Hand-over after the visit to the palletizing specialist who sells through dealers.

They want a collaborative palletizing robot: an arm with its gripper, complete with its stand. It replaces hand stacking at the end of packing lines in small plants. They plan 200 a year.

**Work**
- Payload 30 kg. The rated carton weighs 30 kg and is 340 mm high; six of these a minute.
- One 1200 × 800 × 144 mm pallet on each side, stacked to 1.5 m including the pallet. The cell with both pallets is at most 2.4 m across.
- Cartons come from a conveyor or a third pallet at the end of the station, up to 1.5 m from its middle.
- Two shifts a day for ten years.

**Place**
- At most 2.0 × 1.4 m on the floor and 400 kg, for goods lifts.
- It must not tip before it is anchored, even with the arm stretched out and loaded.
- Dusty halls with some splashing: IP54 for the arm. Nothing loose along the arm that can catch a carton.

**Safety**
- People walk beside it without a fence; contact limits to ISO/TS 15066.
- An emergency stop ends within 1 s and the carton stays on. If the air fails, the carton is held for at least 5 s.
- A trapped person can be freed with the drives off.

**Connections**
- Tool flange ISO 9409-1-63-4-M6.
- 48 V DC and safety relay from their own controller, which stands outside; compressed air at 6 bar.

**Service**
- A dealer's fitter exchanges any drive of the arm on site with hand tools, and the taught positions stay valid.

The maker has lathes, mills, sheet-metal work, welding and a paint line. Its suppliers do castings, forgings, extrusions, mouldings, stampings, printed parts, gears and circuit boards.

**Design reasoning**

**How high the shoulder must sit**

The load cases come first. A small carton in the far corner of a side pallet lies about 1.15 m from the turning axis, and the pick point may be 1.5 m out. The cups must come down to about 0.25 m over the floor and up to 1.5 m.

Level stacking needs three directions and a turn about the vertical. A parallelogram arm would keep the tool level without a wrist motor, but its rods open and close like scissors beside people. I take a plain jointed arm with five rotary axes: base, shoulder, elbow, wrist pitch and tool turn. A third wrist joint would only tilt cartons, and its mass would hang at the end of the arm.

The links are 850 and 855 mm, so 1,705 mm from shoulder to wrist. The shoulder housing stands out 356 mm from the turning axis, while a pallet begins at 235, so the shoulder has to swing over a finished stack. On a fixed pedestal its axis would sit at 1.63 m or more. A low carton 1.5 m out then puts the wrist 0.97 m lower, which needs √(1.49² + 0.97²) = 1.78 m of arm. A longer arm loads the shoulder more, so I put the arm on a bought lifting column with 600 mm of stroke. The shoulder axis then runs from 1,250 to 1,850 mm, and the same reach takes 1.60 m. The column moves between layers, at 100 mm/s. It lifts under 140 kg, or 1.4 kN of its 2.5.

**Torque at each joint**

Carton, tool and hand together are about 38 kg. Stretched out, the shoulder holds 38 × 9.81 × 1.705 = 636 N m, and the links add about 250. The elbow with the forearm level holds 38 × 9.81 × 0.855 = 319, plus about 80. An emergency stop with the rated carton puts 30 × 1.27 × 0.58 = 22 N m on the wrist; the worst pick I estimate at 35.

Three sizes of strain-wave reducer, all 160:1, cover this. At 70% efficiency the motors give 7.4 × 160 × 0.7 = 829 N m in base and shoulder, 515 in the elbow and 67 in the wrist. The reducers' own limits for the first and last are 819 and 64, so I rate the three sizes at 815, 515 and 64. The shoulder's 890 N m at full stretch is therefore over its rating and under its 1,140 peak: the arm may pass through that pose but not wait there. The 10 N m brake holds 10 × 160 = 1,600 N m, 1.8 times that load.

**A drive that a dealer can exchange**

Building bearing, gear and motor straight into the housing would save pieces, but an exchange would then open the grease room in a dusty hall. Instead each joint is a closed cartridge: output flange, crossed roller bearing, reducer, frameless motor, brake, two encoders. It is run in and zeroed at the bench. Its output screws are driven through holes in its own rim, outside the grease, and the housing goes over it afterwards; only the tool flange is screwed on from its face. With the arm propped and cover, board and housing off, the cartridge comes away whole. A dowel on each side carries the zero across. The two encoders of a joint also give a torque estimate for sensing contact.

The cartridge's round pieces are turned from 6061, the output flanges from 7075 because the flexspline's screws, on the smallest circle, load their threads hardest, and the rotor shafts from 42CrMo4. The housings are oval shells with a side port and walls of 4.5 to 7 mm. Milling them from solid would cut most of the block away, so they are sand cast in A356 and milled where other pieces sit. The covers are moulded ABS with 0.6° of draft.

The links are aluminium tubes, Ø120 × 4 and Ø95 × 3, bonded onto turned flanges and backed by eight radial screws at each end. The full 890 N m on the upper tube's bored end, 3.5 mm thick, gives 890,000 / 36,250 = 25 MPa before the screw holes. Their edges can see three times the stress around them with every pick, so their fatigue life has to be worked out before release. With the collars slid back, a link unbolts from its housings.

**Cables through the middle**

With nothing allowed outside, power, bus and the 6 mm air hose run through hollow axes with bores of 26, 22 and 12 mm. The cores lie loose, without a common jacket, and have slack loops in base, turret and hand. A quarter turn at the base spreads over about 0.97 m. The ends of the ±360° ranges twist them four times as much and are for setting up only. Each joint has its own drive board. In the three large ones an aluminium block leads the switches' heat into the housing. In the cabinet an energy chain follows the lift.

**Holding a carton by its top**

A fork under the carton needs a gap beside its neighbours to pull out again, so I grip from above. Eighteen 42 mm bellows cups in three rows of six hold 18 × 45 = 810 N against a carton's 294. Tipping limits the pace: the weight alone puts 16.4 N on each cup, and at 0.57 m/s² a corner cup of the 340 mm high carton already carries 22.5 N, half its pull. That sets the working ramp. An emergency stop may use 30 N, which allows 1.27 m/s² and so 1 m/s of travel if the stop is to end in 0.8 s.

The ejector sits in the gripper, since drawing vacuum through the arm's long 6 mm hose would be slow. The body is a 6063 extrusion that holds the vacuum chamber, ejector bore and slots in one section. A Ø40 × 8 pipe carries it, turned from one piece with its flanges. Air and signals part at a coupling inside the tool flange, so the tool comes off by four screws.

**Standing without ballast**

On feet only as far apart as the cabinet's width, about ±150 mm, the stretched arm would need nearly 290 kg of ballast, and the station would pass 400 kg. A welded frame of 80 × 80 × 4 tube puts the feet at ±545 mm instead. Carton, tool and stretched arm, about 78 kg, then pull with 890 / 9.81 − 78 × 0.545 = 48 kg m over the feet, against 242 × 0.545 = 132 from turret, lift, cabinet and frame. The outriggers lie beyond the pallets' ends, and a tube along each side meets the pallet 43 mm clear of the cabinet. The lift stands on a 12 mm pad and the 12 mm deck, so the 2 mm sheet cabinet carries none of the arm.

Assembly runs upward: frame and cabinet, lift, sleeve and base, then base and shoulder joints in place. Elbow and wrist units are built at the bench and joined by the tubes. The finished gripper comes last.

**Against the hand-over note**

- *Payload 30 kg:* met by elbow and wrist. Missed by the shoulder at full stretch, where it is over its rating and must not dwell. So the controller keeps 30 kg within 1.5 m, the farthest pick; the buyer has yet to agree to that limit.
- *Six a minute:* 1.7 m across takes 3.5 s loaded, which leaves 6.5 s for the rest, as long as nobody comes near. To be tested.
- *Pallets and width:* met, 2 × (235 + 800) = 2,070 of 2,400 mm.
- *Stack of 1.5 m:* met; with the lift up, the shoulder's underside is at 1.72 m.
- *Pick 1.5 m out:* within reach with the lift down, 1.60 of 1.705 m. The torque isn't shown: about 790 of 815 N m rests on estimated masses, so the arm is to be weighed and the torque tested, and the links must get lighter if it is over. Missed in one case: with tall stacks on both sides the lift must stay up and the upper arm level over one of them, and the 855 mm forearm doesn't span the 0.97 m down to the lowest cartons of an end pallet. The controller holds those picks until a full side pallet has been taken away, and then leads the arm over the emptied side. Whether the line can wait for that is a question to the buyer; if not, the links must get longer.
- *Ten years:* 14.4 million picks. A weld at the pipe's end would see a range of 9 MPa, good for about 16 million. That margin is too thin beside people, so pipe and flanges are turned from one piece. Even doubled at its 5 mm radii the range is 18 MPa, against about 48 that 6061 without a weld bears that often. Reducers, bearings and lift must run 40,000 hours, while a wave generator's bearing commonly lasts 7,000 to 10,000 at rated torque and speed. Their lives under the real loads are to be calculated, then tested; larger sizes must follow if they fall short.
- *Floor and mass:* met, 1,812 × 1,240 of 2,000 × 1,400 mm over lugs and end plugs, and about 290 of 400 kg.
- *Tipping:* met, by a factor of about 2.7 at rest, and 2.0 in a stop with the lift up, which adds 78 × 1.27 × 1.85 / 9.81 = 19 kg m.
- *IP54:* lip seals, O-rings and sponge cords are there; to be tested. The cabinet is open round the lift.
- *Nothing loose on the arm:* met, as all leads and the hose run inside from base to gripper.
- *Contact limits:* missed at 1 m/s, since a chest allows the loaded arm 280 N / √(25,000 N/m × 23 kg) = 0.37 m/s, a shin about half of that, and a head no blow at all. The rest is to be tested, and the pinch between gripper and cabinet needs its own look. Safety scanners at the cell's outer corners, where no stack hides people from them, must slow the arm when people come near and stop it before they can touch it, at a cost in pace. Their posts, their fields and the safe slow speed have to be worked out with the buyer's controller.
- *Stop:* 0.8 s by calculation; to be tested with real cartons.
- *Air failure:* the 5 l receiver feeds the ejector's 1.8 l/s for 8 s, falling about 3 bar; to be tested.
- *Freeing a person:* missed by the lift. A button gives the arm's brakes power while the torque stays off, which is to be tested with the controller, but it doesn't release the lift. The lift must get a hand crank that overcomes its closed brake and also raises the arm off someone. It must be reached beside that button, since pallets bar the cabinet's doors. Its gearing against the brake, and its shaft's way from the lift's motor to the end wall, have to be worked out.
- *Flange, 48 V, 6 bar:* met by the flange, with four M6 on a 63 mm circle and the standard's 80 mm outside, and by the 48 V drives. How much of the 6 bar the long hose leaves for the ejector is still to be calculated. The air valve and pressure switch need 24 V, which a converter in the cabinet makes from the 48.
- *Exchange on site:* possible with hand tools; how well the dowels keep taught positions is to be tested.

Metal is scarce in the smallest output flange, with 1.2 mm outside its screw heads, and the tool flange keeps as little at 80 mm. It keeps the wrist slim, but the strength of these rims at peak torque must be shown before release.

**Open points**

The safety scanners and the lift's hand crank aren't in the model that follows; both are needed before its release.

design.py (build123d, millimetres) builds the pieces and their assembly, and ends with product, the parts list, where each made piece names the folder of its shop programs. Its other words: bodies: what moves as one, the first standing still; joins: how the copies of a body hold; joints: a tree, each at 0 in the pose drawn; stops: copies that meet at the end of a range; couples: gears, screws, belts and cables; cables: drawn only; order: each copy with the way it comes from, and how far; show: about six seconds of the product at work; yearly: how many are made in a year; spec: the ratings, loads, sizes and flows of such a product; drives: what moves each axis; tools: tool points with their payload. Part 1 of 5:

FILE: design.py
"""Collaborative palletizing robot: an arm of five rotary axes with a vacuum gripper, on a lifting column in a cabinet.

The wrist has two joints, pitch and tool turn, which is all that level stacking needs; the lift is the sixth driven axis.
Every joint is a cartridge of output bearing, reducer, motor, brake and encoders, which is closed, run in and zeroed at the bench.
It is screwed to the link at its output through holes in its own rim, and its housing goes over it. With the arm propped and the
housing drawn off, it comes away whole; a dowel on each side keeps the zero.
In a joint's own frame z runs from the seam at its output to its cover, the side port points to +x and the bulge for the wiring to -x.
A link's tube is bonded to its two flanges; with the collars slid back, it unbolts from its housings.
"""

import functools
import math
from collections import defaultdict
from dataclasses import dataclass, replace

from build123d import *


# ---------------------------------------------------------------- fits and fasteners

EDGE = 0.5  # lead-in chamfer
PILOT = 0.04  # a pilot is this much under its bore
GEAR_PILOT = 0.015  # this much where it centres the reducer: the four such fits between its two splines let them stand 0.03 off at most
PORT_PLAY = 0.12  # and this much in a port, whose bore is milled
PRESS = 0.01  # a pressed seat is this much over its ring
BOND = 0.1  # glue gap on the diameter
SEAM = 0.8  # turning gap between two links
G18 = 9.73  # ISO 228 G1/8
PITCH = {2.5: 0.45, 3: 0.5, 4: 0.7, 5: 0.8, 6: 1, 8: 1.25, 10: 1.5, 12: 1.75, 16: 2, 18: 1.5, G18: 0.907}
TAP_DRILL = {2.5: 2.05, 3: 2.5, 4: 3.3, 5: 4.2, 6: 5, 8: 6.8, 10: 8.5, 12: 10.2, 16: 14, 18: 16.5, G18: 8.8}
FINE_THREADS = (18, G18)
CLEARANCE = {2.5: 2.9, 3: 3.4, 4: 4.5, 5: 5.5, 6: 6.6, 8: 9, 10: 11, 12: 13.5}
HEAD = {2.5: 4.5, 3: 5.5, 4: 7, 5: 8.5, 6: 10, 8: 13, 10: 16, 12: 18}  # ISO 4762
SOCKET = {2.5: 2, 3: 2.5, 4: 3, 5: 4, 6: 5, 8: 6, 10: 8, 12: 10}
COUNTERBORE = {2.5: 5, 3: 6, 4: 7.5, 5: 9.5, 6: 11, 8: 14, 10: 17}
COUNTERSINK = 2.24  # ISO 10642: head over thread diameter
DRILL_POINT = 0.3  # of its diameter: the length of a 118 degree drill's point


def polar(radius, angle):
    return radius * math.cos(math.radians(angle)), radius * math.sin(math.radians(angle))


def corners(x, y):
    return [(x, y), (-x, y), (-x, -y), (x, -y)]


@dataclass(eq=False)
class Screws:
    """A circle of screws: how many, thread, length, circle diameter and the angle of the first. With skip, the first place of every so many stays free."""

    count: int
    m: float
    length: float
    circle: float
    start: float = 0
    skip: int = 0

    @property
    def spots(self):
        return [polar(self.circle / 2, self.start + k * 360 / self.count) for k in range(self.count) if not self.skip or k % self.skip]


@dataclass(eq=False)
class Port:
    """The face on which one link carries the next: screw circle, pilot bore, flange and a dowel on its +x side."""

    screws: Screws
    bore: float
    flange: float
    pilot: float
    dowel: float
    dowel_length: float
    dowel_x: float

    @property
    def dowel_spot(self):
        return self.dowel_x, 0


@dataclass(eq=False)
class Bearing:
    bore: float
    outer: float
    width: float

    @property
    def mean(self):
        return (self.bore + self.outer) / 2


@dataclass(eq=False)
class Circlip:
    """DIN 471: the ring's thickness and width, its lugs with their holes and gap, its groove's diameter and width, and the shaft left beyond it."""

    thick: float
    wide: float
    lug: float
    lug_wide: float
    hole: float
    gap: float
    groove: float
    slot: float
    edge: float


LARGE_PORT = Port(Screws(12, 8, 20, 140, 15), bore=120, flange=16, pilot=4, dowel=6, dowel_length=16, dowel_x=70)
MEDIUM_PORT = Port(Screws(12, 6, 16, 126, 15), bore=108, flange=14, pilot=4, dowel=5, dowel_length=16, dowel_x=63)
ELBOW_PORT = Port(Screws(12, 6, 16, 134, 15), bore=108, flange=14, pilot=4, dowel=5, dowel_length=16, dowel_x=67)  # its screws come out past the upper arm's tube
SMALL_PORT = Port(Screws(8, 5, 16, 68, 22.5), bore=56, flange=12, pilot=3, dowel=4, dowel_length=12, dowel_x=34)
# A cartridge's screws stand outside its gear case. Their friction alone holds 2700, 1500 and 320 N m, against peaks of 1140, 840 and 120.
LARGE_OUTPUT = replace(LARGE_PORT, screws=Screws(24, 5, 20, 152, 7.5))
MEDIUM_OUTPUT = replace(MEDIUM_PORT, screws=Screws(24, 4, 16, 133, 7.5))
SMALL_OUTPUT = replace(SMALL_PORT, screws=Screws(16, 3, 16, 77, 11.25))

# ---------------------------------------------------------------- drive boards

BOARD_T = 2.4  # stiff enough for pushing the plugs in
BOARD_SCREW = 3
SIDE_EXIT = 4  # an angled plug's leads leave toward its -y, this far under its top
GRIP_COLLAR, GRIP_L = 1.5, 5  # the grommet in a board's middle, which holds the harness clear of the turning cable tube
BLOCK, BLOCK_X = (30, 64, 40), -91  # takes the heat from under a large board's switches to two lugs in the housing
# The board is screwed to its three posts alone. A filler that cures in place takes up the step to the block, 0.5 to 2.5, without force; 15 W pass it with 6 K at most.
HEAT_PAD_T = 1.5
BLOCK_SCREW, BLOCK_SCREW_LENGTH, BLOCK_SPOTS = 5, 45, [(-96, 23), (-96, -23)]
LUG_X, LUG_W, LUG_T, LUG_PAD = -86, 18, 10, 2


@dataclass(eq=False)
class Connector:
    """A keyed pair: poles and their pitch, the socket's length, width and height, its height with the plug, and the holes for a power socket's pins."""

    name: str
    series: str
    poles: int
    pitch: float
    size: tuple
    mated: float
    pin_hole: float = 0
    angled: bool = False


# The main plug is two single poles that slide together; each passes a large cable tube, 24 over its corners in 26, with its core crimped on.
MAIN = Connector("Main", "70 A, latched, angled plug of dovetailed single poles for 10 mm2", 2, 12, (24, 10, 14), 22.5, 4, True)
HEAVY_PHASES = Connector("Heavy motor", "70 A, latched, angled plug for 4 mm2", 3, 12, (36, 10, 14), 22.5, 4, True)
POWER = Connector("Power", "XT30, 15 A", 2, 5, (10.2, 5.2, 9), 14, 1.8)
LIGHT_PHASES = Connector("Light motor", "MR30, 15 A", 3, 3.5, (11.8, 5.2, 9), 14, 1.8)
BUS = Connector("Bus", "JST ZE, 2 A, latched", 8, 1.5, (15.1, 5.8, 7), 9)
SENSOR = Connector("Encoder", "JST PH, 2 A", 6, 2, (13.9, 4.5, 6), 8)
TOOL_IO = Connector("Tool", "JST PH, 2 A", 5, 2, (11.9, 4.5, 6), 8)
THERMISTOR = Connector("Thermistor", "JST PH, 2 A", 3, 2, (7.9, 4.5, 6), 8)
COIL = Connector("Brake", "JST PH, 2 A", 2, 2, (5.9, 4.5, 6), 8)
SOCKETS = {"wrist power": POWER, "bus axis": BUS, "bus port": BUS, "motor encoder": SENSOR, "joint encoder": SENSOR, "brake": COIL, "thermistor": THERMISTOR, "tool": TOOL_IO}


@dataclass(eq=False)
class Board:
    """Outline of a drive board, the circle of its three posts, and x, y and angle of each socket; "axis" and "port" say which way its lead goes.

    lanes: where the harness's strands lie in the hollow axis; descents: where they pass the board's edge; gather: x at which they meet again in the port.
    """

    name: str
    radius: float
    bulge: float
    flat: float
    hole: float
    posts: Screws
    power: Connector
    phases: Connector
    sockets: dict
    lanes: dict
    descents: dict
    gather: float
    block_spots: list = ()
    hose_by: list = ()  # the hose's way round the plugs

    def connector(self, use):
        return SOCKETS.get(use, self.phases if use == "motor" else self.power)


LARGE_BOARD = Board(
    "Large", radius=61, bulge=50, flat=58, hole=32, posts=Screws(3, BOARD_SCREW, 6, 74, 60), power=MAIN, phases=HEAVY_PHASES,
    sockets={"power axis": (28, 0, 270), "power port": (40, 0, 90), "wrist power": (30, -21, 180), "motor": (-59, 0, 270), "bus axis": (-10, 29, 0), "bus port": (35, 24, 90),
             "motor encoder": (-20, 52, 0), "joint encoder": (-20, -52, 0), "brake": (-36, -52, 0), "thermistor": (-50, 52, 0)},
    lanes={"plus": (5.4, -3.1), "minus": (5.4, 3.1), "bus": (-5.7, 0), "air": (-0.5, 0)},
    descents={"plus": (66, 6), "minus": (66, -6), "bus": (60, 30), "air": (58, -33.5)}, gather=92, block_spots=BLOCK_SPOTS, hose_by=[(0, -42)])
SMALL_BOARD = Board(
    "Small", radius=39, bulge=15, flat=32, hole=18, posts=Screws(3, BOARD_SCREW, 6, 45, 60), power=POWER, phases=LIGHT_PHASES,
    sockets={"power axis": (-2, 29, 0), "power port": (24, -13, 270), "motor": (-48, 0, 90), "bus axis": (-3, -30, 0), "bus port": (24, 15.5, 90),
             "motor encoder": (-20, 30, 0), "joint encoder": (-20, -30, 0), "brake": (-40, -18, 90), "thermistor": (-40, 18, 90), "tool": (-2, 19, 0)},
    lanes={"plus": (-0.3, 3.6), "minus": (-2.5, 2), "bus": (-2.7, -1.8), "air": (2, 0)},
    descents={"plus": (38, -15.5), "minus": (38, -10.5), "bus": (17, 40), "air": (40, 0)}, gather=60)

# ---------------------------------------------------------------- the three sizes of joint

STEP = 1.5  # the output bearing stands this far over the flange
RING_DROP = 3  # its inner ring is this much lower than its outer ring
REGISTER = 2  # depth of the pilots within the stack
LIP = 1.5  # shoulder between shaft seal and front bearing
SPRING_FREE, SPRING_H, SPRING_SOLID = 3, 1.5, 1.4  # its preload keeps the rotor seated against the wave generator's thrust at rated torque; past that, it goes solid before the encoder's gap closes
SHIM = 0.2  # friction shim under the flexspline's boss, whose screw circle is too small to hold the peak torque on bare metal
REAR_WALL = 11
END_GAP = 2  # round the end windings
LEAD_DROP, LEAD_DEPTH = 3.5, 5  # the lead hole's middle under the rear wall, and its depth: the bush opens clear of the stator's iron
BRAKE_FLOAT = 1  # between the brake disc's hub and the encoder ring, so that the disc floats on its key
AIR_GAP = 0.6
ENCODER_H, ENCODER_GAP = 5, 0.5
READER = (8, 18, 5)  # radial, across, high
READER_SCREW, READER_PITCH = 2.5, 12
MOTOR_READER_AT, JOINT_READER_AT = 120, 240
ENCODER_PLATE_T = 6
LOWER_POST, UPPER_POST, POST_STUD, POST_AF = 12, 14, 10, 5.5
RING_SCREW, RING_SCREW_LENGTH, RING_SCREW_AT = 3, 5, 90  # sets each encoder ring, so that brake, motor and reducer come out through the cover
BUSH_WALL, BUSH_L = 1, 12  # guards the harness where it leaves an axis
LEAD_GROMMET_L, LEAD_GROMMET_COLLAR = 2.3, 1.5
MAIN_CORE, WRIST_CORE, BUS_D, HOSE_D = 5.6, 2.2, 4, 6  # 10 mm2 to the elbow and 1.5 mm2 beyond, in FEP; the bus's four loose pairs are drawn as one strand
GAP_GROOVE_Z = 2.2
CASE_DOWEL_AT = 45  # the cartridge's dowel and own screws lie on the diagonals, under the cover's bosses; the housing's screws lie between them

SEAT_WIDE, SEAT_DEEP = 1.3, 0.75  # of its cord: the seat of an O-ring that shuts the grease room, which squeezes it by a quarter and is filled to 80%
SEAL_RAMP, TIP_RAMP = 15, 30  # degrees: they lead the inner seal's lip onto the cable tube, from 2 to 4 under its size (ISO 6194)
TIED = {"power": ("plus", "minus"), "bus": ("bus",)}  # what is tied to each post of a harness clamp, so that no twist reaches a plug
CLAMP_T, CLAMP_POST, CLAMP_POST_H, CLAMP_SCREW_AT, CLAMP_SCREW_LENGTH = 4, 7, 9, 20, 10
TIE_W, TIE_T, TIE_HEAD = 2.5, 1, 4


@dataclass(eq=False)
class Joint:
    """Sizes of one joint module; diameters unless they say otherwise. Names in z_ are heights over the seam."""

    name: str
    neck: float
    body: float
    wall: float
    web: float
    port: Port
    flange: float
    gap_cord: float
    output: Bearing
    rollers: float
    inner_screws: Screws
    outer_screws: Screws
    case_screws: Screws
    case_dowel: tuple
    grease_cord: float
    gear_size: int
    ratio: int
    rated: float
    peak: float
    pitch: float
    spline: float
    spline_pilot: float
    spline_width: float
    spline_screws: Screws
    cup: float
    boss: float
    boss_height: float
    boss_screws: Screws
    gear_foot: float
    front_rim: float
    motor_foot: float
    barrel: float
    stator: float
    stator_bore: float
    stack: float
    winding: float
    slots: int
    rotor_bore: float
    lead_hole: float
    lead: float
    bearing: Bearing
    preload: float
    seal: Bearing
    inner_seal: Bearing
    shaft_bore: float
    cam_seat: float
    clip: Circlip
    brake_seat: float
    encoder_seat: float
    key: tuple
    brake: float
    brake_height: float
    brake_screws: Screws
    encoder: float
    tube: float
    tube_bore: float
    steady: Bearing
    board: Board
    core: float
    cover_screw: float
    cover_inset: float

    z_bearing = property(lambda j: j.flange + STEP)
    z_gear_case = property(lambda j: j.z_bearing + j.output.width)
    z_hub = property(lambda j: j.z_gear_case - RING_DROP + 1)
    z_boss = property(lambda j: j.z_hub - REGISTER)
    z_shim = property(lambda j: j.z_boss - SHIM)
    z_web = property(lambda j: j.z_gear_case + j.gear_foot)
    z_floor = property(lambda j: j.z_web + j.web + 2)
    z_spline = property(lambda j: j.z_boss + j.cup)
    z_groove = property(lambda j: j.z_spline - j.clip.slot)
    z_shaft = property(lambda j: j.z_groove - j.clip.edge)
    z_front = property(lambda j: j.z_spline + j.spline_width)
    z_seal = property(lambda j: j.z_front + REGISTER + 1)
    z_front_bearing = property(lambda j: j.z_seal + j.seal.width + LIP)
    z_motor_case = property(lambda j: j.z_front + j.front_rim)
    z_stack = property(lambda j: j.z_front_bearing + j.bearing.width + 1 + j.winding)
    z_rear = property(lambda j: j.z_stack + j.stack + j.winding + END_GAP)
    z_leads = property(lambda j: j.z_rear - LEAD_DROP)
    z_brake = property(lambda j: j.z_rear + REAR_WALL)
    z_post = property(lambda j: j.z_brake + j.brake_height)
    z_plate = property(lambda j: j.z_post + LOWER_POST)
    z_motor_ring = property(lambda j: j.z_plate - READER[2] - ENCODER_GAP - ENCODER_H)
    z_plate_top = property(lambda j: j.z_plate + ENCODER_PLATE_T)
    z_tube_top = property(lambda j: j.z_plate_top + READER[2] + ENCODER_GAP + ENCODER_H)
    z_board = property(lambda j: j.z_plate_top + UPPER_POST)
    z_lugs = property(lambda j: j.z_board - HEAT_PAD_T - BLOCK[2])
    z_cam_key = property(lambda j: j.z_spline + (j.spline_width + REGISTER) / 2)
    z_brake_key = property(lambda j: j.z_brake + j.brake_height / 2)
    ring_seats = property(lambda j: [(j.encoder_seat / 2, j.z_motor_ring + ENCODER_H / 2), (j.steady.bore / 2, j.z_tube_top - ENCODER_H / 2)])  # radius and height of each set screw's tip
    strands = property(lambda j: {"plus": j.core, "minus": j.core, "bus": BUS_D, "air": HOSE_D})  # what runs through its axis
    track = property(lambda j: j.encoder / 2 - 2)  # radius at which the readers stand
    room = property(lambda j: j.body - 2 * j.wall)
    cover_boss = property(lambda j: 2 * j.cover_screw + 4)
    head_room = property(lambda j: j.outer_screws.circle + HEAD[j.outer_screws.m] + 3)
    grease_seat = property(lambda j: (SEAT_WIDE * j.grease_cord, SEAT_DEEP * j.grease_cord))
    grease_rings = property(lambda j: {"flange": j.rollers - 8, "case": j.rollers + 3, "spline": j.spline_pilot})  # the bore of each O-ring
    case_dowel_spot = property(lambda j: polar(j.case_screws.circle / 2, CASE_DOWEL_AT))


LARGE = Joint(
    "Large", neck=182, body=184, wall=7, web=10, port=LARGE_OUTPUT, flange=14, gap_cord=3,
    output=Bearing(80, 165, 22), rollers=126, inner_screws=Screws(8, 8, 25, 100), outer_screws=Screws(24, 5, 25, 154, CASE_DOWEL_AT, skip=6),
    case_screws=Screws(4, 3, 10, 154, CASE_DOWEL_AT, skip=4), case_dowel=(4, 12), grease_cord=1,
    gear_size=45, ratio=160, rated=815, peak=1140, pitch=114.3, spline=142, spline_pilot=120, spline_width=19, spline_screws=Screws(16, 6, 45, 131, 11.25),
    cup=30, boss=66, boss_height=10, boss_screws=Screws(8, 10, 25, 50, 22.5), gear_foot=6, front_rim=8, motor_foot=6,
    barrel=120, stator=115, stator_bore=90, stack=34, winding=5, slots=24, rotor_bore=62, lead_hole=10, lead=3.1,
    bearing=Bearing(50, 65, 7), preload=470, seal=Bearing(50, 62, 5), inner_seal=Bearing(32, 38, 4), shaft_bore=35, cam_seat=45, clip=Circlip(1.75, 4.7, 6.7, 5, 2.5, 5.6, 42.5, 1.85, 3.8), brake_seat=46, encoder_seat=44, key=(4, 12),
    brake=108, brake_height=24, brake_screws=Screws(3, 4, 30, 96), encoder=64, tube=32, tube_bore=26, steady=Bearing(30, 37, 4),
    board=LARGE_BOARD, core=MAIN_CORE, cover_screw=4, cover_inset=7.5)
MEDIUM = Joint(
    "Medium", neck=156, body=158, wall=6, web=9, port=MEDIUM_OUTPUT, flange=12, gap_cord=2.5,
    output=Bearing(68, 144, 18), rollers=114, inner_screws=Screws(8, 6, 20, 86), outer_screws=Screws(24, 4, 20, 135, CASE_DOWEL_AT, skip=6),
    case_screws=Screws(4, 3, 10, 135, CASE_DOWEL_AT, skip=4), case_dowel=(4, 12), grease_cord=1,
    gear_size=40, ratio=160, rated=515, peak=840, pitch=101.6, spline=125, spline_pilot=106, spline_width=17, spline_screws=Screws(16, 5, 40, 116, 11.25),
    cup=27, boss=56, boss_height=8, boss_screws=Screws(8, 8, 20, 42, 22.5), gear_foot=5, front_rim=7, motor_foot=5,
    barrel=106, stator=100, stator_bore=75, stack=30, winding=5.5, slots=24, rotor_bore=51, lead_hole=10, lead=3.1,
    bearing=Bearing(40, 52, 7), preload=330, seal=Bearing(40, 50, 5), inner_seal=Bearing(28, 33, 3.5), shaft_bore=30, cam_seat=38, clip=Circlip(1.75, 4.2, 5.8, 5, 2.5, 5, 36, 1.85, 3), brake_seat=38, encoder_seat=36, key=(4, 12),
    brake=96, brake_height=19, brake_screws=Screws(3, 4, 25, 84), encoder=56, tube=28, tube_bore=22, steady=Bearing(25, 32, 4),
    board=LARGE_BOARD, core=WRIST_CORE, cover_screw=4, cover_inset=7.5)
SMALL = Joint(
    "Small", neck=95, body=106, wall=4.5, web=7.5, port=SMALL_OUTPUT, flange=10, gap_cord=2,
    output=Bearing(38, 86, 13), rollers=64, inner_screws=Screws(8, 4, 12, 49), outer_screws=Screws(16, 3, 16, 78, CASE_DOWEL_AT, skip=4),
    case_screws=Screws(4, 2.5, 6, 78, CASE_DOWEL_AT, skip=4), case_dowel=(3, 8), grease_cord=0.8,
    gear_size=20, ratio=160, rated=64, peak=120, pitch=50.8, spline=70, spline_pilot=55, spline_width=8, spline_screws=Screws(12, 3, 25, 62, 15),
    cup=22, boss=35, boss_height=6, boss_screws=Screws(8, 5, 16, 26, 22.5), gear_foot=4, front_rim=6, motor_foot=4,
    barrel=55, stator=50, stator_bore=38, stack=20, winding=4, slots=18, rotor_bore=30, lead_hole=6, lead=1.5,
    bearing=Bearing(25, 37, 7), preload=90, seal=Bearing(25, 33, 4), inner_seal=Bearing(16, 19, 2.5), shaft_bore=17.5, cam_seat=23, clip=Circlip(1.2, 2.9, 4.3, 4, 2, 3.6, 22, 1.3, 2), brake_seat=24, encoder_seat=22, key=(3, 7),
    brake=54, brake_height=15, brake_screws=Screws(3, 3, 20, 45), encoder=37, tube=16, tube_bore=12, steady=Bearing(15, 21, 4),
    board=SMALL_BOARD, core=WRIST_CORE, cover_screw=3, cover_inset=6.5)

# ---------------------------------------------------------------- housings and covers

SHOULDER_DRAFT = 4
BOSS_DEPTH = 18
COVER_SCREW_AT = (45, 113)  # on the port's side and on the bulge
COVER_WALL, COVER_DRAFT, WELL_WALL = 3.4, 0.6, 1.8  # the skirt has draft
COVER_SEAT, COVER_SCREW_LENGTH = 5, 12
CORD_D, CORD_W, CORD_H = 2, 1.5, 1.35  # sponge cord under a cover: free, and as squeezed by a third
MARK = (2, 7, 0.6)  # zero mark, a round groove: diameter, long, deep


@dataclass(eq=False)
class Housing:
    """Outside of one joint. The rim is level from the port to x = kink and falls by slant toward the bulge."""

    name: str
    joint: Joint
    bulge: float
    neck: float
    shoulder: float
    port: Port
    port_d: float
    port_z: float
    port_x: float
    blend: float
    rim: float
    length: float
    crown: float
    mark: float
    port_mark: float
    kink: float = 0
    slant: float = 0

    def rim_at(self, x):
        return self.rim - max(self.kink - x, 0) * math.tan(math.radians(self.slant))

    @property
    def port_plane(self):
        return Plane((self.port_x, 0, self.port_z), x_dir=(0, 0, 1), z_dir=(1, 0, 0))

    @property
    def cover_seats(self):
        """Where the cover's four feet stand."""
        radius = self.joint.body / 2 - self.joint.cover_inset
        (x0, y0), (x1, y1) = (polar(radius, angle) for angle in COVER_SCREW_AT)
        return [(x, side * y, round(self.rim_at(x - self.joint.cover_screw - 1) - 1.5)) for x, y in ((x0, y0), (x1 - self.bulge, y1)) for side in (1, -1)]


TURRET = Housing("Turret", LARGE, bulge=37, neck=35, shoulder=9, port=LARGE_OUTPUT, port_d=182, port_z=120, port_x=110, blend=5,
                 rim=220, length=247, crown=22, mark=-90, port_mark=90, kink=41, slant=15)
SHOULDER = Housing("Shoulder", LARGE, bulge=37, neck=35, shoulder=9, port=LARGE_PORT, port_d=182, port_z=120, port_x=110, blend=5,
                   rim=218, length=246, crown=24, mark=90, port_mark=0)
ELBOW = Housing("Elbow", MEDIUM, bulge=54, neck=30, shoulder=9, port=ELBOW_PORT, port_d=156, port_z=102, port_x=102, blend=5,
                rim=206, length=231, crown=22, mark=-90, port_mark=0)
WRIST = Housing("Wrist", SMALL, bulge=15, neck=19, shoulder=6, port=SMALL_PORT, port_d=104, port_z=81, port_x=66, blend=3,
                rim=170, length=185, crown=12, mark=180, port_mark=0)
HAND = Housing("Hand", SMALL, bulge=15, neck=19, shoulder=6, port=SMALL_OUTPUT, port_d=95, port_z=81, port_x=70, blend=3,
               rim=140, length=185, crown=12, mark=180, port_mark=-90, kink=58, slant=18)

BEND_D, BEND_NECK, BEND_WALL, BEND_Z, BEND_X = 160, 12, 7, 102, 100  # the bend that turns the elbow's output into the forearm
BEND_MARKS = (0, 180)  # angle of the zero mark on each of its ports

# ---------------------------------------------------------------- links

UPPER_ARM, FOREARM = 850, 855
COLLAR_WALL = 4
TUBE_SCREWS, TUBE_SCREW = 8, 5
TUBE_SKIM = 1  # a tube's ends are faced, and bored this much over the extruded size
COLLAR_PLAY = 0.8  # on the diameter: the collars slide over the tube as it is extruded and painted
SPIGOT_PAST_SCREWS = 15
KEY_PLUG_L, KEY_PLUG_OVER = 8, 0.9  # rubber plugs shut the holes through which the wrist flange's screws are driven
TUBE_PIN, TUBE_PIN_LENGTH, TUBE_PIN_Z = 5, 10, 8  # a pin in each spigot and a slot in each end of the tube keep the axes parallel


@dataclass(eq=False)
class TubeEnd:
    """A tube's end: the flange with its spigot inside, and the collar outside. z runs from the port's face into the tube."""

    name: str
    port: Port
    tube: float
    tube_wall: float
    flange_d: float
    flange: float
    spigot_bore: float
    sunk: bool
    screws_z: float
    collar: tuple  # its outside as (radius, z), from the flange on
    port_screw_length: float = 16
    tube_screw_length: float = 16
    waist: tuple = None  # bore, outside, length and the wall over it, where the port's screws would lie inside the tube

    neck = property(lambda e: next(r for r, z in e.collar if z > e.screws_z))
    z_seat = property(lambda e: e.flange + (sum(e.waist[2:]) if e.waist else 0))  # the shoulder on which the tube stands
    z_end = property(lambda e: e.screws_z + SPIGOT_PAST_SCREWS)
    bored = property(lambda e: e.tube - 2 * e.tube_wall + TUBE_SKIM)


UPPER_TUBE, UPPER_WALL, FORE_TUBE, FORE_WALL = 120, 4, 95, 3
SHOULDER_END = TubeEnd("Shoulder", LARGE_PORT, UPPER_TUBE, UPPER_WALL, 182, 10, 98, False, 54, ((91, 10), (91, 13), (68, 39), (68, 46), (66, 48), (66, 61), (68, 63), (68, 75)), port_screw_length=25)
UPPER_END = TubeEnd("Upper arm", ELBOW_PORT, UPPER_TUBE, UPPER_WALL, 156, 12, 98, True, 56, ((78, 12), (68, 41), (68, 48), (66, 50), (66, 63), (68, 65), (68, 77)))
FORE_END = TubeEnd("Forearm", MEDIUM_PORT, FORE_TUBE, FORE_WALL, 156, 12, 75, True, 51, ((78, 12), (54.5, 38), (54.5, 43), (52.5, 45), (52.5, 61), (54.5, 63), (54.5, 75)), tube_screw_length=14)
WRIST_END = TubeEnd("Wrist", SMALL_PORT, FORE_TUBE, FORE_WALL, 104, 6, 78, False, 84, ((53, 6), (53, 91), (55, 93), (55, 100), (50, 109)), tube_screw_length=14, waist=(44, 58, 46, 10))

# ---------------------------------------------------------------- tool

TOOL_BODY, TOOL_FLANGE, TOOL_D = 28, 37, 80
TOOL_SCREWS, TOOL_PILOT, TOOL_PILOT_DEPTH, TOOL_PIN = Screws(4, 6, 20, 63, 45), 40, 6, 6  # ISO 9409-1-63-4-M6
TOOL_FLANGE_SCREWS = replace(SMALL_PORT.screws, length=40)  # from its face, so that it is changed from outside
# Air and the gripper's five leads part in the flange's middle: a spigot, and sprung pins on ring tracks, which mate as the pipe is screwed on
TOOL_BORE, COUPLING_PLAY, COUPLING_FOOT, COUPLING_SCREWS = 30, 0.2, (46, 3), Screws(2, 3, 10, 38, 22.5)
COUPLING_ROOM, COUPLING_SPIGOT, COUPLING_WAY, COUPLING_HOSE = (21, 10), (8, 6), 4, 9
COUPLING_CORD, COUPLING_GROOVE, COUPLING_RING_Z = 1.5, 27.6, -18
COUPLING_COLLAR, COUPLING_SEAT_L, COUPLING_TAIL, COUPLING_PIN, COUPLING_TRACKS = (36, 1.5), 3, (22, 12), 1.2, (6, 7.8, 9.6, 11.4, 13.2)
PAYLOAD = 30  # kg
# The pipe is turned from one piece with its head and foot flange.
#   The worst pick, 27 kg and flat at TOP_RAMP, bends it by 25 N m each way: a range of 9 MPa, which a weld would bear for 16 million picks only.
PIPE_D, PIPE_FREE = 40, 158
PIPE_WALL, PIPE_MOUTH, PIPE_MOUTH_L, PIPE_FILLET = 8, 32, 7, 5  # the bore is wider at both ends, for the coupling and for the leads
PIPE_HEAD, PIPE_FOOT, PIPE_PILOT = 10, 11, 4
PIPE_SCREWS = Screws(4, 8, 16, TOOL_SCREWS.circle, 45)
ADAPTER, ADAPTER_T, ADAPTER_SINK = 112, 15, 8.3
GRIPPER_W, GRIPPER_H, GRIPPER_L = 132, 51, 264
SLOT_X, SLOT_Z, SLOT_MOUTH, SLOT_W, SLOT_LIP, SLOT_DEPTH = 45, -28, 8, 14, 3, 10
SLOT_NUT = (13, 20, 6)
END_SCREW, END_SCREW_SPOTS = 4, [(x, z) for x in (-60, 60) for z in (-13, -43)]
CHAMBER_W, CHAMBER_H, GRIPPER_FLOOR, GRIPPER_WEB = 106, 12, 8, 4
CHAMBER_Z = GRIPPER_FLOOR + CHAMBER_H / 2 - GRIPPER_H
EJECTOR_L, EJECTOR_Z, SUCTION_HOLE, EXHAUST = 110, -18, 8, 12
EJECTOR_BORES = ((19, 72), (18, 112))  # reamed in a step from the exhaust end, so that neither O-ring rubs over the suction hole
EJECTOR_PLAY, EJECTOR_CORD, EJECTOR_SQUEEZE, EJECTOR_RINGS_APART, EJECTOR_WAIST_L = 0.3, 2, 0.3, 54, 16
SUPPLY_PLUG, SUPPLY_PLUG_L, SUPPLY_PLUG_THREAD = 18, 8, 12  # DIN 906 M18 x 1.5 shuts the 6 bar end of the bore
CHECK_VALVE_L, CHECK_VALVE_BORE = 10, 5  # in the suction hole
POD_X, POD_D, POD_H, POD_HOLE, POD_POCKET = 24, 16, 30, 18, 11  # vacuum sensor and vent valve stand in the profile's side rooms, under the adapter plate
POD_SPOTS, POD_Z = [(POD_X, 0), (-POD_X, 0)], CHAMBER_Z + CHAMBER_H / 2 + GRIPPER_WEB
BREATHER_L = 7  # a sintered plug lets clean air to the vent valve
END_PLATE_T, END_EARS = 8, ((-4, 8, 1), (SLOT_Z, 16, 2), (-49, 4, 1.5))  # each ear's middle, height and how far it stands out
GASKET_T, GASKET_POCKET, GASKET_LAND = 2, 1.3, 3.5  # foam round the vacuum chamber, in a pocket of the plate
CUP_D, CUP_H, CUP_HEX_H, CUP_PITCH = 42, 48, 5, 46
CUP_SPOTS = [(CUP_PITCH * i, CUP_PITCH * (k - 2.5)) for i in (-1, 0, 1) for k in range(6)]
SUCTION_Y = 1.5 * CUP_PITCH
FITTING_H = 19

GRAVITY = 9.81
CUP_PULL = 45  # N at -60 kPa, the least vacuum on which the arm lifts
CARTON_H = 340  # of the rated carton
WORK_MARGIN, STOP_MARGIN = 2, 1.5  # of the hardest pulled cup
TOP_RAMP, STOP_TIME = 2.5, 0.8  # m/s2 at work with any carton, and s in which every stop ends


def carton_ramp(kg, high, margin):
    """The acceleration in m/s2, whichever way, that leaves a corner cup that margin under a carton's weight and tipping moment. The controller works to it."""
    share = 1 / len(CUP_SPOTS)
    tipping = high / 2 * math.hypot(*(max(row) / sum(v**2 for v in row) for row in zip(*CUP_SPOTS)))
    return (CUP_PULL / margin / kg - GRAVITY * share) / math.hypot(tipping, share)


WORK_RAMP = min(carton_ramp(PAYLOAD, CARTON_H, WORK_MARGIN), TOP_RAMP)  # 0.57 m/s2
STOP_RAMP = carton_ramp(PAYLOAD, CARTON_H, STOP_MARGIN)  # 1.27 m/s2
CARRY_SPEED = STOP_RAMP * STOP_TIME  # 1 m/s

# ---------------------------------------------------------------- station

SHEET = 2
BEND_R = 2
CABINET_TOP, CABINET_W, CABINET_LEFT = 1020, 384, -355
CABINET_FOOT, CABINET_RIGHT = 160, 800
DESK_X, DESK_Z, DESK_LIP = 590, 870, 40  # the sloping end
OPENING_X, OPENING_W = (-283, 138), 216
TOP_HOLES, TOP_HOLE_D = [(432, 133), (545, 150), (432, -62)], 28
END_HOLES, END_HOLE_Z, END_HOLE_D = 154, 877, 6
DOOR_TOP, DOOR_BOTTOM, DOOR_GAP, DOOR_FLANGE = 970, 230, 3, 18
DOOR_PEEP, DOOR_PEEP_D = (38, 936), 10
HINGE, HINGE_T, HINGE_HOLES, HINGE_Z, HINGE_SCREW = 40, 4, 24, (908, 292), 4
CLINCH_HOLE, CLINCH_D, CLINCH_SHANK, CLINCH_H = 5.4, 7.9, 0.9, 2  # nuts behind the hinges
LOCK_D, LOCK_FLATS, LOCK_IN, LOCK_Z, LOCK_L = 19, 16, 30, 600, 23  # the cam clears the door stop by 1, for weld and paint
STRIP_W, STRIP_WALL, STRIP_L, STRIP_LAP = 20, 1.5, 600, 12  # the square tube against which a door shuts


@dataclass(eq=False)
class Door:
    """hinge: x of its pin; way: the side to which it reaches from there."""

    name: str
    hinge: float
    way: int
    width: float

    def x(self, out):
        return self.hinge + self.way * (DOOR_GAP / 2 + out)


LIFT_DOOR, DESK_DOOR = Door("Lift", 199, -1, 504), Door("Desk", 248, 1, 370)
DOORS = (LIFT_DOOR, DESK_DOOR)

# The frame is long and wide enough for a pallet of 1200 on each side, and for the arm with its load stretched out on a slope of 10 degrees.
# A pallet is pushed into the corner between guide and outrigger, which sets its place
FRAME_L, DECK_T, DECK_W, DECK_LAP = 1730, 12, 440, 10
BEAM, BEAM_WALL, BEAM_R, RAIL_Y = 80, 4, 6, 115
OUTRIGGER_L, FOOT_IN = 1230, 70
GUIDE_W, GUIDE_WALL, GUIDE_OUT = 40, 3, 15  # a tube under each edge of the deck meets the pallet's boards, and stands so far out that they lift clear of the deck
CAP_HEAD, CAP_DEEP = 5, 20
FOOT_PLATE, FOOT_PLATE_T, FOOT_THREAD, FOOT_HOLE = 60, 20, 16, 18
SOLE_D, SOLE_T, ANCHOR_OUT, ANCHOR_HOLE, ANCHOR_LUG = 80, 3, 65, 14, (32, 6)  # each foot has a rubber sole, and a lug for an M12 floor anchor
PAD, PAD_T = 280, 12
LIFT_STROKE, LIFT_TUBE, LIFT_RAM, LIFT_FOOT, LIFT_PLATE_T = 600, 176, 156, (250, 210), 15
LIFT_MOTOR = (100, 110, 240)
LIFT_SCREW, LIFT_SPOTS = 12, corners(108, 85)
PLATE, PLATE_T, PLATE_TOP = 184, 20, 1041
PLATE_SCREW, PLATE_SPOTS = 10, corners(62, 80)
BASE_H, BASE_WALL, BASE_FOOT, BASE_HEAD = 89, 9, 22, LARGE_PORT.flange
BASE_SCREWS, BASE_PIN, BASE_PIN_SPOTS = Screws(8, 10, 25, 150, 22.5), 8, [(0, 75), (0, -75)]
BASE_PIN_DEPTH, BASE_SLOT = 12, 1  # one dowel places the base; the other clocks it, in a slot that is so much longer than wide
BASE_INLET, BASE_INLET_Z, BASE_FLAT = 28, 18, 2  # the arm's own socket stands on a flat of the base, under the hood
BASE_SOCKET, BASE_SOCKET_T, BASE_SOCKET_NOSE, BASE_SOCKET_SCREWS = 34, 3, 16, Screws(4, 3, 10, 38, 45)
BASE_PLUG_D, BASE_PLUG_L = 33, 75
HOOD_T, HOOD_X, HOOD_W, HOOD_TOP, HOOD_BOTTOM = 1.5, (-274, -95), 196, 1079, 1021.5
HOOD_TAB, HOOD_TAB_X, HOOD_SCREW, HOOD_SPOTS = (58, 90), -73, 4, [(-81, 70), (-81, -70)]
HOOD_WINDOW_X, HOOD_WINDOW_Z, HOOD_SLIT = (-247, -216), (1030, 1063), 8
GUARD_X, GUARD_W, GUARD_T, GUARD_L = (HOOD_X[0], 128), HOOD_W, 1.5, LIFT_STROKE + 30  # a sleeve that rides with the lift and fills its opening all the way
SOCKET_AT, SOCKET_D = (48, 300), 48  # y and z on the left end wall, clear of the pallets
AIR_AT, AIR_D = (140, 300), 14
VALVE_AT, VALVE_HOLES, VALVE_SCREW = (-300, 400), 30, 4  # on the back wall
CONVERTER_AT, CONVERTER = (-250, 400), (44, 50, 22)  # beside the valve, with the same screws; it makes 24 V
STOP_Z, RELEASE_Z, BUTTON_D = 740, 660, 22  # a stop button on each end wall, and the brakes' release under the desk
LEFT_HOLES = [((END_HOLES / 2, END_HOLE_Z), END_HOLE_D), ((-END_HOLES / 2, END_HOLE_Z), END_HOLE_D), (SOCKET_AT, SOCKET_D + 0.4), (AIR_AT, AIR_D + 0.4), ((0, STOP_Z), BUTTON_D + 0.4)]
RECEIVER_X, RECEIVER_D, RECEIVER_H, RECEIVER_FOOT, RECEIVER_SCREWS = 430, 160, 300, 4, Screws(4, 6, 12, 180, 45)
RECEIVER_HEAD, RECEIVER_PORTS, RECEIVER_SWITCH = (44, 44, 30), 22, (22, 30)

# ---------------------------------------------------------------- the harness

THIN_LEAD, FINE_LEAD, LEAD_GAP = 2, 1, 6
BEND_RATIO = 3.05
BOWS = {"plus": (30, 0), "minus": (18, 0), "air": (-14, 0), "bus": (-28, 0)}  # slack in the middle of each link
GROMMET_D, GROMMET_L = 22, 14
# The round energy chain: its fixed and moving leg, and its bottom with the lift down. It is 1055 long, and 85 of its fixed leg are still straight at full stroke.
CHAIN_D, CHAIN_X, CHAIN_Z = 21, (-116, -245), 465
CHAIN_THREAD, CHAIN_HEAD, CHAIN_BORE = 25, (32, 22), 18.4
# The bracket holds the chain's fixed end, and grips the harness where it comes up from the socket. It is screwed to the column that guides the guard, 26 inside that.
BRACKET_Z, BRACKET_Y, BRACKET_W, BRACKET_LEG, BRACKET_T = 940, (-24, 70), 52, 52, 4
BRACKET_SCREW, BRACKET_SCREW_LENGTH, BRACKET_SPOTS = 6, 12, [(-12, -40), (58, -40)]  # y, and z from its top
LOOM_SLIT, LOOM_HOLE, LOOM_HOLE_Y = 7, 40, 50  # the lift's loom goes in with chain and plugs on: its strands through slits, its plug through a hole in the guard's lid
RISER_X, RISER_Z = -215, (470, 600)  # it passes the lift's motor
BASE_LOOP_R, BASE_LOOP_Z, BASE_LOOP_ANGLES = 68, (62, 33), range(135, 676, 45)  # a turn and a half in the base
PIPE_COIL_R, PIPE_COIL_Z = 10.5, range(162, 42, -17)  # slack in the pipe, on which its coupling is drawn out
COUPLING_SLACK_R, COUPLING_SLACK = 8.5, ((70, 3), (135, 0))  # the tool's cores go so far round the hose, and so high over the coupling's floor

UNION_D, UNION_L = 10.4, 32  # the hose parts under each cover

Z_DECK = CABINET_FOOT - DECK_T
Z_BEAM = Z_DECK - BEAM
Z_LIFT = CABINET_FOOT + PAD_T
Z_PLATE = PLATE_TOP - PLATE_T
DECK_L = FRAME_L - 2 * BEAM
DECK_X = (CABINET_RIGHT + DECK_LAP - DECK_L, CABINET_RIGHT + DECK_LAP)
Z_RAM = Z_PLATE - SHEET
UPPER_TUBE_L = UPPER_ARM - SHOULDER.port_x - ELBOW.port_x - SHOULDER_END.z_seat - UPPER_END.z_seat
FORE_TUBE_L = FOREARM - BEND_X - WRIST.port_x - FORE_END.z_seat - WRIST_END.z_seat

# ---------------------------------------------------------------- sketches and holes that many pieces use

UP = (Align.CENTER, Align.CENTER, Align.MIN)
DOWN = (Align.CENTER, Align.CENTER, Align.MAX)


def broken(profile):
    """The corners of a turned profile; a third number on a corner is its chamfer."""
    points = []
    for before, corner, after in zip([profile[-1], *profile], profile, [*profile[1:], profile[0]]):
        if len(corner) == 2:
            points.append(corner)
            continue
        for other in (before, after):
            share = corner[2] / math.dist(corner[:2], other[:2])
            points.append(tuple(a + (b - a) * share for a, b in zip(corner[:2], other[:2])))
    return points


def outline(points, plane=Plane.XY):
    with BuildSketch(plane) as sketch:
        with BuildLine():
            Polyline(*points, close=True)
        make_face()
    return sketch.sketch


def section(profile):
    """Half section of a round piece, as (radius, z)."""
    return outline(broken(profile), Plane.XZ)


def ring(bore, outer, low, high, edge=0.3):
    return [(bore / 2, low, edge), (outer / 2, low, edge), (outer / 2, high, edge), (bore / 2, high, edge)]


def folded(points, thickness, radius, plane):
    """Section of bent sheet along its middle line."""
    with BuildSketch(plane) as sketch:
        with BuildLine():
            FilletPolyline(*points, radius=radius + thickness / 2)
        trace(line_width=thickness)
    return sketch.sketch


def top(z):
    return Plane.XY.offset(z)


def under(z):
    return Plane((0, 0, z), x_dir=(1, 0, 0), z_dir=(0, 0, -1))


@dataclass(eq=False)
class Holes:
    """Holes of one size on a face. kind: drill, pointed (with the drill's point), tap, ream, flat (a counterbore) or countersunk; depth: the wall, if they go through."""

    kind: str
    face: Plane
    spots: list
    d: float
    depth: float
    through: bool = True

    @property
    def drilled(self):
        """Depth of the tap drill under a blind thread."""
        return self.depth + 3 * PITCH[self.d]

def clear(face, screws, depth, sunk=False):
    """Clearance holes for a circle of screws, counterbored if the heads are sunk."""
    holes = [Holes("drill", face, screws.spots, CLEARANCE[screws.m], depth)]
    return holes + [Holes("flat", face, screws.spots, COUNTERBORE[screws.m], screws.m + 0.5, False)] * sunk


def tapped(face, screws, depth, through=False):
    return [Holes("tap", face, screws.spots, screws.m, depth, through)]


def port_holes(face, port):
    return [*tapped(face, port.screws, port.flange + 2.5 * PITCH[port.screws.m]), Holes("ream", face, [port.dowel_spot], port.dowel, port.dowel_length / 2 + 2, False)]


def radial(kind, radius, z, d, depth, angles, through=True):
    return [Holes(kind, Plane((*polar(radius, a), z), x_dir=(0, 0, 1), z_dir=(*polar(1, a), 0)), [(0, 0)], d, depth, through) for a in angles]


def drill(holes):
    """Cuts the holes into the piece that is being built."""
    for h in holes:
        with Locations(h.face), Locations(*h.spots):
            Hole(h.d / 2, h.depth + h.through) if h.kind == "countersunk" else Cylinder(h.d / 2, h.depth + 0.9 * h.through, align=DOWN, mode=Mode.SUBTRACT)
            if h.kind == "tap" and not h.through:
                Cylinder(TAP_DRILL[h.d] / 2, h.drilled, align=DOWN, mode=Mode.SUBTRACT)
            if h.kind == "pointed":
                with Locations((0, 0, -h.depth)):
                    Cone(0, h.d / 2, DRILL_POINT * h.d, align=DOWN, mode=Mode.SUBTRACT)
            if h.kind == "countersunk":
                Cone(0, COUNTERSINK * TUBE_SCREW / 2 + 0.25, COUNTERSINK * TUBE_SCREW / 2 + 0.25, align=DOWN, mode=Mode.SUBTRACT)


def turned(profile, holes=()):
    with BuildPart() as piece:
        revolve(section(profile), Axis.Z)
        drill(holes)
    return piece.part


# ---------------------------------------------------------------- housings


def barrel(radius, bulge, low, high, round_low=0, round_high=0, draft=0, taper=0):
    """The oval body of a joint: a cylinder drawn out toward -x, with rounded ends."""
    with BuildSketch(Plane.YZ) as half:
        Polygon((0, low - radius * math.tan(math.radians(draft))), (radius, low), (radius - (high - low) * math.tan(math.radians(taper)), high), (0, high), align=None)
        for end, size in ((0, round_low), (-1, round_high)):
            if size:
                fillet(half.vertices().filter_by(lambda v: v.X > 0.9 * radius).sort_by(Axis.Y)[end], size)
    with BuildPart() as oval:
        revolve(half.sketch.rotate(Axis.Z, 180), Axis.Z, 180)
        extrude(half.sketch, amount=bulge, dir=(-1, 0, 0))
        extrude(half.sketch.rotate(Axis.Z, 180), amount=bulge, dir=(-1, 0, 0))
        revolve(half.sketch.translate((-bulge, 0, 0)), Axis((-bulge, 0, 0), (0, 0, 1)), 180)
    return oval.part


def above_rim(h, lift=0):
    """All that lies over a housing's rim."""
    far = h.joint.body + h.bulge
    line = [(x, h.rim_at(x) + lift) for x in ([-far, h.kink, far] if h.slant else [-far, far])]
    with BuildPart() as room:
        extrude(outline([*line, (far, 2 * h.length), (-far, 2 * h.length)], Plane.XZ), amount=far, both=True)
    return room.part


def zero_mark(face, diameter, angle):
    """A line on a neck, from its end face back."""
    wide, long, deep = MARK
    with Locations(face), PolarLocations((diameter + wide) / 2 - deep, 1, angle):
        Cylinder(wide / 2, long, align=DOWN, mode=Mode.SUBTRACT)


@functools.cache
def housing_body(h, past=0):
    """A housing's outside, solid and still without its rim; past lengthens neck, port and barrel for the foundry."""
    j = h.joint
    with BuildPart() as body:
        add(barrel(j.body / 2, h.bulge, h.neck, h.rim + 10 + past, round_low=h.shoulder, draft=SHOULDER_DRAFT))
        with Locations(h.port_plane.offset(past)):
            Cylinder(h.port_d / 2, h.port_x + past, align=DOWN)
        crease = [e for e in body.edges(Select.NEW) if e.geom_type == GeomType.BSPLINE]
        fillet(crease, h.blend)
        with Locations((0, 0, SEAM - past)):
            Cylinder(j.neck / 2, h.neck + h.shoulder + past, align=UP)
    return body.part


@functools.cache
def housing_room(h, stock=0, past=5):
    """The room in a housing, out through its three openings; stock stays on the faces that are machined."""
    j = h.joint
    with BuildPart() as hollow:
        with Locations(h.port_plane.offset(-h.port.flange)):
            Cylinder(h.port_d / 2 - j.wall, h.port_x - h.port.flange, align=DOWN)
        split(bisect_by=top(j.z_floor + 3), keep=Keep.TOP)
    with BuildPart() as bosses:
        for x, y, z in h.cover_seats:
            with BuildSketch(top(z - BOSS_DEPTH)):
                with Locations((x, y + math.copysign(j.cover_inset, y))):
                    SlotCenterToCenter(2 * j.cover_inset, j.cover_boss, rotation=90)
            extrude(amount=BOSS_DEPTH + 20)
        add(above_rim(h, 3 * stock + 1), mode=Mode.SUBTRACT)
        for _, y in j.board.block_spots:  # lugs for the heat block, each with a pad that is milled
            with Locations((LUG_X, y, j.z_lugs - LUG_PAD)):
                Box(j.body / 2, LUG_W, LUG_T, align=(Align.MAX, Align.CENTER, Align.MAX))
                Box(LUG_X - BLOCK_X + BLOCK[0] / 2, LUG_W, LUG_PAD + stock, align=(Align.MAX, Align.CENTER, Align.MIN))
    with BuildPart() as room:
        add(barrel(j.room / 2, h.bulge, j.z_floor, h.rim + 10 + past, round_low=3))
        add(hollow.part)
        add(bosses.part, mode=Mode.SUBTRACT)
        with Locations(h.port_plane.offset(past)):
            Cylinder(h.port.bore / 2 - stock, h.port.flange + past + 1, align=DOWN)
        seat, web = j.output.outer / 2 - stock, j.spline / 2 + 0.5 - stock
        revolve(section([(0, -past), (seat, -past), (seat, j.z_web - stock), (web, j.z_web - stock), (web, j.z_floor + 1), (0, j.z_floor + 1)]), Axis.Z)
    return room.part


def lead_in(face, bore):
    with Locations(face):
        Cone(bore / 2 - EDGE, bore / 2 + EDGE, 2 * EDGE, align=DOWN, mode=Mode.SUBTRACT)


def housing_holes(h):
    j = h.joint
    feet = [Holes("flat", top(h.rim), [(x, y)], 2 * j.cover_screw + 1, h.rim - z, False) for x, y, z in h.cover_seats]
    threads = [Holes("tap", top(z), [(x, y)], j.cover_screw, COVER_SCREW_LENGTH - COVER_SEAT + 2, False) for x, y, z in h.cover_seats]
    pin = Holes("ream", under(j.z_web), [polar(j.case_screws.circle / 2, -CASE_DOWEL_AT)], j.case_dowel[0], j.web)
    return [*clear(under(j.z_web), j.outer_screws, j.web), pin, *port_holes(h.port_plane, h.port), *feet, *threads]


def lug_holes(j):
    return [Holes("tap", top(j.z_lugs), j.board.block_spots, BLOCK_SCREW, LUG_PAD + LUG_T)] * bool(j.board.block_spots)


def housing(h):
    j = h.joint
    with BuildPart() as shell:
        add(housing_body(h))
        add(above_rim(h), mode=Mode.SUBTRACT)
        add(housing_room(h), mode=Mode.SUBTRACT)
        with Locations((0, 0, j.z_web + j.web)):
            Cylinder(j.head_room / 2, 4, align=UP, mode=Mode.SUBTRACT)  # seat of the screw heads
        zero_mark(under(SEAM), j.neck, -h.mark)
        zero_mark(h.port_plane, h.port_d, h.port_mark)
        lead_in(under(SEAM), j.output.outer)
        lead_in(h.port_plane, h.port.bore)
        drill(housing_holes(h) + lug_holes(j))
    return shell.part


def cord_bed(h, high):
    """The ring in which a cover's sponge cord lies."""
    middle = h.joint.body - COVER_WALL
    with BuildPart() as bed:
        with BuildSketch(top(h.rim / 2)):
            with Locations((-h.bulge / 2, 0)):
                SlotCenterToCenter(h.bulge, middle + CORD_W)
                SlotCenterToCenter(h.bulge, middle - CORD_W, mode=Mode.SUBTRACT)
        extrude(amount=h.rim)
        add(above_rim(h, high), mode=Mode.SUBTRACT)
    return bed.part


def cover_skin(h, inset=0):
    """A cover's outside, or what lies so far under it; it has the housing's size at the rim's mean height."""
    low, slope = h.rim / 2, math.tan(math.radians(COVER_DRAFT))
    radius = h.joint.body / 2 + (h.rim_at(-h.bulge / 2) - low) * slope
    return barrel(radius - inset, h.bulge, low, h.length - inset, round_high=h.crown - inset, taper=COVER_DRAFT)


def screw_wells(h, wall=0, low=COVER_SEAT):
    """The wells in which a cover's screws sit, or the pillars round them."""
    radius = COUNTERBORE[h.joint.cover_screw] / 2 + wall
    with BuildPart() as wells:
        with Locations(*[(x, y, z + low) for x, y, z in h.cover_seats]):
            Cone(radius, radius + 100 * math.tan(math.radians(COVER_DRAFT)), 100, align=UP)
    return wells.part


def cover(h):
    m = h.joint.cover_screw
    with BuildPart() as inside:
        add(cover_skin(h, COVER_WALL))
        add(screw_wells(h, WELL_WALL, -10), mode=Mode.SUBTRACT)
    with BuildPart() as cap:
        add(cover_skin(h))
        add(inside.part, mode=Mode.SUBTRACT)
        add(above_rim(h), mode=Mode.INTERSECT)
        add(cord_bed(h, CORD_H), mode=Mode.SUBTRACT)
        with Locations(*h.cover_seats):
            Cone(m + 0.1, m + 0.2, COVER_SEAT + 2, align=UP)  # feet that locate it
            Cylinder(CLEARANCE[m] / 2, COVER_SEAT, align=UP, mode=Mode.SUBTRACT)
        add(screw_wells(h), mode=Mode.SUBTRACT)
    return cap.part


def cover_cord(h):
    with BuildPart() as cord:
        add(cord_bed(h, CORD_H))
        add(above_rim(h), mode=Mode.INTERSECT)
    return cord.part


BEND_PORTS = (under(0), Plane((BEND_X, 0, BEND_Z), x_dir=(0, 0, 1), z_dir=(1, 0, 0)))


def knee(radius, low, edge):
    """An upright barrel with a ball for its end."""
    with BuildSketch(Plane.XZ) as half:
        with BuildLine():
            Polyline((0, BEND_Z + radius), (0, low - radius * math.tan(math.radians(edge))), (radius, low), (radius, BEND_Z))
            CenterArc((0, BEND_Z), radius, 0, 90)
        make_face()
        if edge:
            fillet(half.vertices().group_by(Axis.X)[-1].sort_by(Axis.Y)[0], edge)
    with BuildPart() as ball:
        revolve(half.sketch.rotate(Axis.Z, 180), Axis.Z)
    return ball.part


def bend_body(past=0):
    with BuildPart() as body:
        add(knee(BEND_D / 2, BEND_NECK, SHOULDER_DRAFT))
        with Locations(BEND_PORTS[0].offset(past)):
            Cylinder(MEDIUM.neck / 2, 2 * BEND_NECK + past, align=DOWN)
        with Locations(BEND_PORTS[1].offset(past)):
            Cylinder(MEDIUM.neck / 2, BEND_X + past, align=DOWN)
    return body.part


def bend_room(stock=0, past=5):
    with BuildPart() as room:
        add(knee(BEND_D / 2 - BEND_WALL, MEDIUM_PORT.flange, 0))
        with Locations(BEND_PORTS[1].offset(-MEDIUM_PORT.flange)):
            Cylinder(MEDIUM.neck / 2 - BEND_WALL, BEND_X - MEDIUM_PORT.flange, align=DOWN)
        with Locations(*[face.offset(past) for face in BEND_PORTS]):
            Cylinder(MEDIUM_PORT.bore / 2 - stock, MEDIUM_PORT.flange + past + 1, align=DOWN)
    return room.part


def bend_holes():
    return [holes for face, port in zip(BEND_PORTS, (MEDIUM_OUTPUT, MEDIUM_PORT)) for holes in port_holes(face, port)]


def make_elbow_bend():
    with BuildPart() as bend:
        add(bend_body())
        add(bend_room(), mode=Mode.SUBTRACT)
        for face, mark in zip(BEND_PORTS, BEND_MARKS):
            lead_in(face, MEDIUM_PORT.bore)
            zero_mark(face, MEDIUM.neck, mark)
        drill(bend_holes())
    return bend.part


# ---------------------------------------------------------------- the turned pieces of a joint, each at its height in the stack


def gap_groove(j):
    """Groove of the ring that closes the turning gap: floor radius, lower and upper flank."""
    wide = {3: 4.15, 2.5: 3.15, 2: 2.65}[j.gap_cord]
    return j.output.outer / 2 - 0.88 * j.gap_cord, GAP_GROOVE_Z, GAP_GROOVE_Z + wide


def output_flange_profile(j):
    rim, pilot, hub, step = j.output.outer / 2 - 0.3, (j.port.bore - PORT_PLAY) / 2, (j.output.bore - GEAR_PILOT) / 2, j.rollers / 2 - 2
    floor, low, high = gap_groove(j)
    sleeve, z_sleeve = (j.steady.bore + BOND) / 2, j.z_boss - j.cup / 2 - 1
    bore = j.tube_bore / 2 + BUSH_WALL
    return [(bore, -j.port.pilot, EDGE), (pilot, -j.port.pilot, EDGE), (pilot, 0), (rim, 0, EDGE), (rim, low), (floor, low), (floor, high), (rim, high),
            (rim, j.flange, EDGE), (step, j.flange), (step, j.z_bearing), (hub, j.z_bearing), (hub, j.z_hub, 0.3), ((j.boss + GEAR_PILOT) / 2, j.z_hub, 0.3),
            ((j.boss + GEAR_PILOT) / 2, j.z_shim), (sleeve, j.z_shim, EDGE), (sleeve, z_sleeve), (bore, z_sleeve)]


def output_flange_holes(j):
    return [*clear(top(j.flange), j.port.screws, j.flange, sunk=True), Holes("ream", top(j.flange), [j.port.dowel_spot], j.port.dowel, j.flange),
            *tapped(top(j.z_bearing), j.inner_screws, j.z_bearing + j.port.pilot, through=True),
            *tapped(top(j.z_shim), j.boss_screws, j.boss_screws.length - j.boss_height + 2)]


def tool_side_holes():
    """In a small output flange, for the tool flange and the coupling."""
    return [*tapped(under(0), TOOL_FLANGE_SCREWS, SMALL.flange, through=True), *tapped(under(-SMALL.port.pilot), COUPLING_SCREWS, COUPLING_SCREWS.length - COUPLING_FOOT[1] + 1)]


def cable_tube_profile(j):
    bore, seat, low, z_seat = j.tube_bore / 2, j.steady.bore / 2, j.z_boss - j.cup / 2, j.z_plate_top - j.steady.width
    ramp, tip = (j.tube / 2 - seat) / math.tan(math.radians(SEAL_RAMP)), EDGE / math.tan(math.radians(TIP_RAMP))
    return [(bore, low), (seat, low, 0.3), (seat, j.z_shim), (j.tube / 2, j.z_shim), (j.tube / 2, z_seat - ramp), (seat - PRESS, z_seat),
            (seat - PRESS, j.z_tube_top - tip), (seat - PRESS - EDGE, j.z_tube_top), (bore, j.z_tube_top, EDGE)]


def screw_ways(j, z, depth):
    """The holes through which the output's screws and their driver pass a closed cartridge's rim."""
    return Holes("drill", top(z), j.port.screws.spots, HEAD[j.port.screws.m] + 0.5, depth)


def gear_case_profile(j):
    bore, pilot, foot = (j.spline_pilot + GEAR_PILOT) / 2, (j.rollers - GEAR_PILOT) / 2, j.output.outer / 2 - 0.2
    wide, deep = j.grease_seat
    return [(bore, j.z_gear_case - REGISTER, EDGE), (pilot, j.z_gear_case - REGISTER, EDGE), (pilot, j.z_gear_case), (foot, j.z_gear_case, EDGE), (foot, j.z_web, EDGE),
            (j.spline / 2, j.z_web), (j.spline / 2, j.z_spline, EDGE), (bore + wide, j.z_spline), (bore + wide, j.z_spline - deep), (bore, j.z_spline - deep, 0.3)]


def gear_case_holes(j):
    grip = j.motor_foot + j.front_rim + j.spline_width
    return [*clear(top(j.z_web), j.outer_screws, j.gear_foot), *clear(top(j.z_web), j.case_screws, j.gear_foot, sunk=True), screw_ways(j, j.z_web, j.gear_foot),
            Holes("ream", top(j.z_web), [j.case_dowel_spot], j.case_dowel[0], j.gear_foot), *tapped(top(j.z_spline), j.spline_screws, j.spline_screws.length - grip + 2)]


def front_flange_profile(j):
    recess, lip, pilot, hub = (j.spline_pilot + GEAR_PILOT) / 2, j.bearing.mean / 2, (j.stator + BOND - PILOT) / 2, j.bearing.outer / 2 + 4
    seat, z_top, z_lip = (j.bearing.outer - PRESS) / 2, j.z_front_bearing + j.bearing.width, j.z_seal + j.seal.width
    wide, deep = j.grease_seat
    return [(lip, z_lip), (j.seal.outer / 2, z_lip), (j.seal.outer / 2, j.z_seal, EDGE), (recess, j.z_seal),
            (recess, j.z_front + deep, 0.3), (recess + wide, j.z_front + deep), (recess + wide, j.z_front), (j.spline / 2, j.z_front, EDGE),
            (j.spline / 2, j.z_motor_case, EDGE), (pilot, j.z_motor_case), (pilot, j.z_motor_case + REGISTER, EDGE), (hub, j.z_motor_case + REGISTER), (hub, z_top, EDGE),
            (seat, z_top, EDGE), (seat, j.z_front_bearing), (lip, j.z_front_bearing)]


def front_flange_holes(j):
    return clear(top(j.z_motor_case), j.spline_screws, j.front_rim)
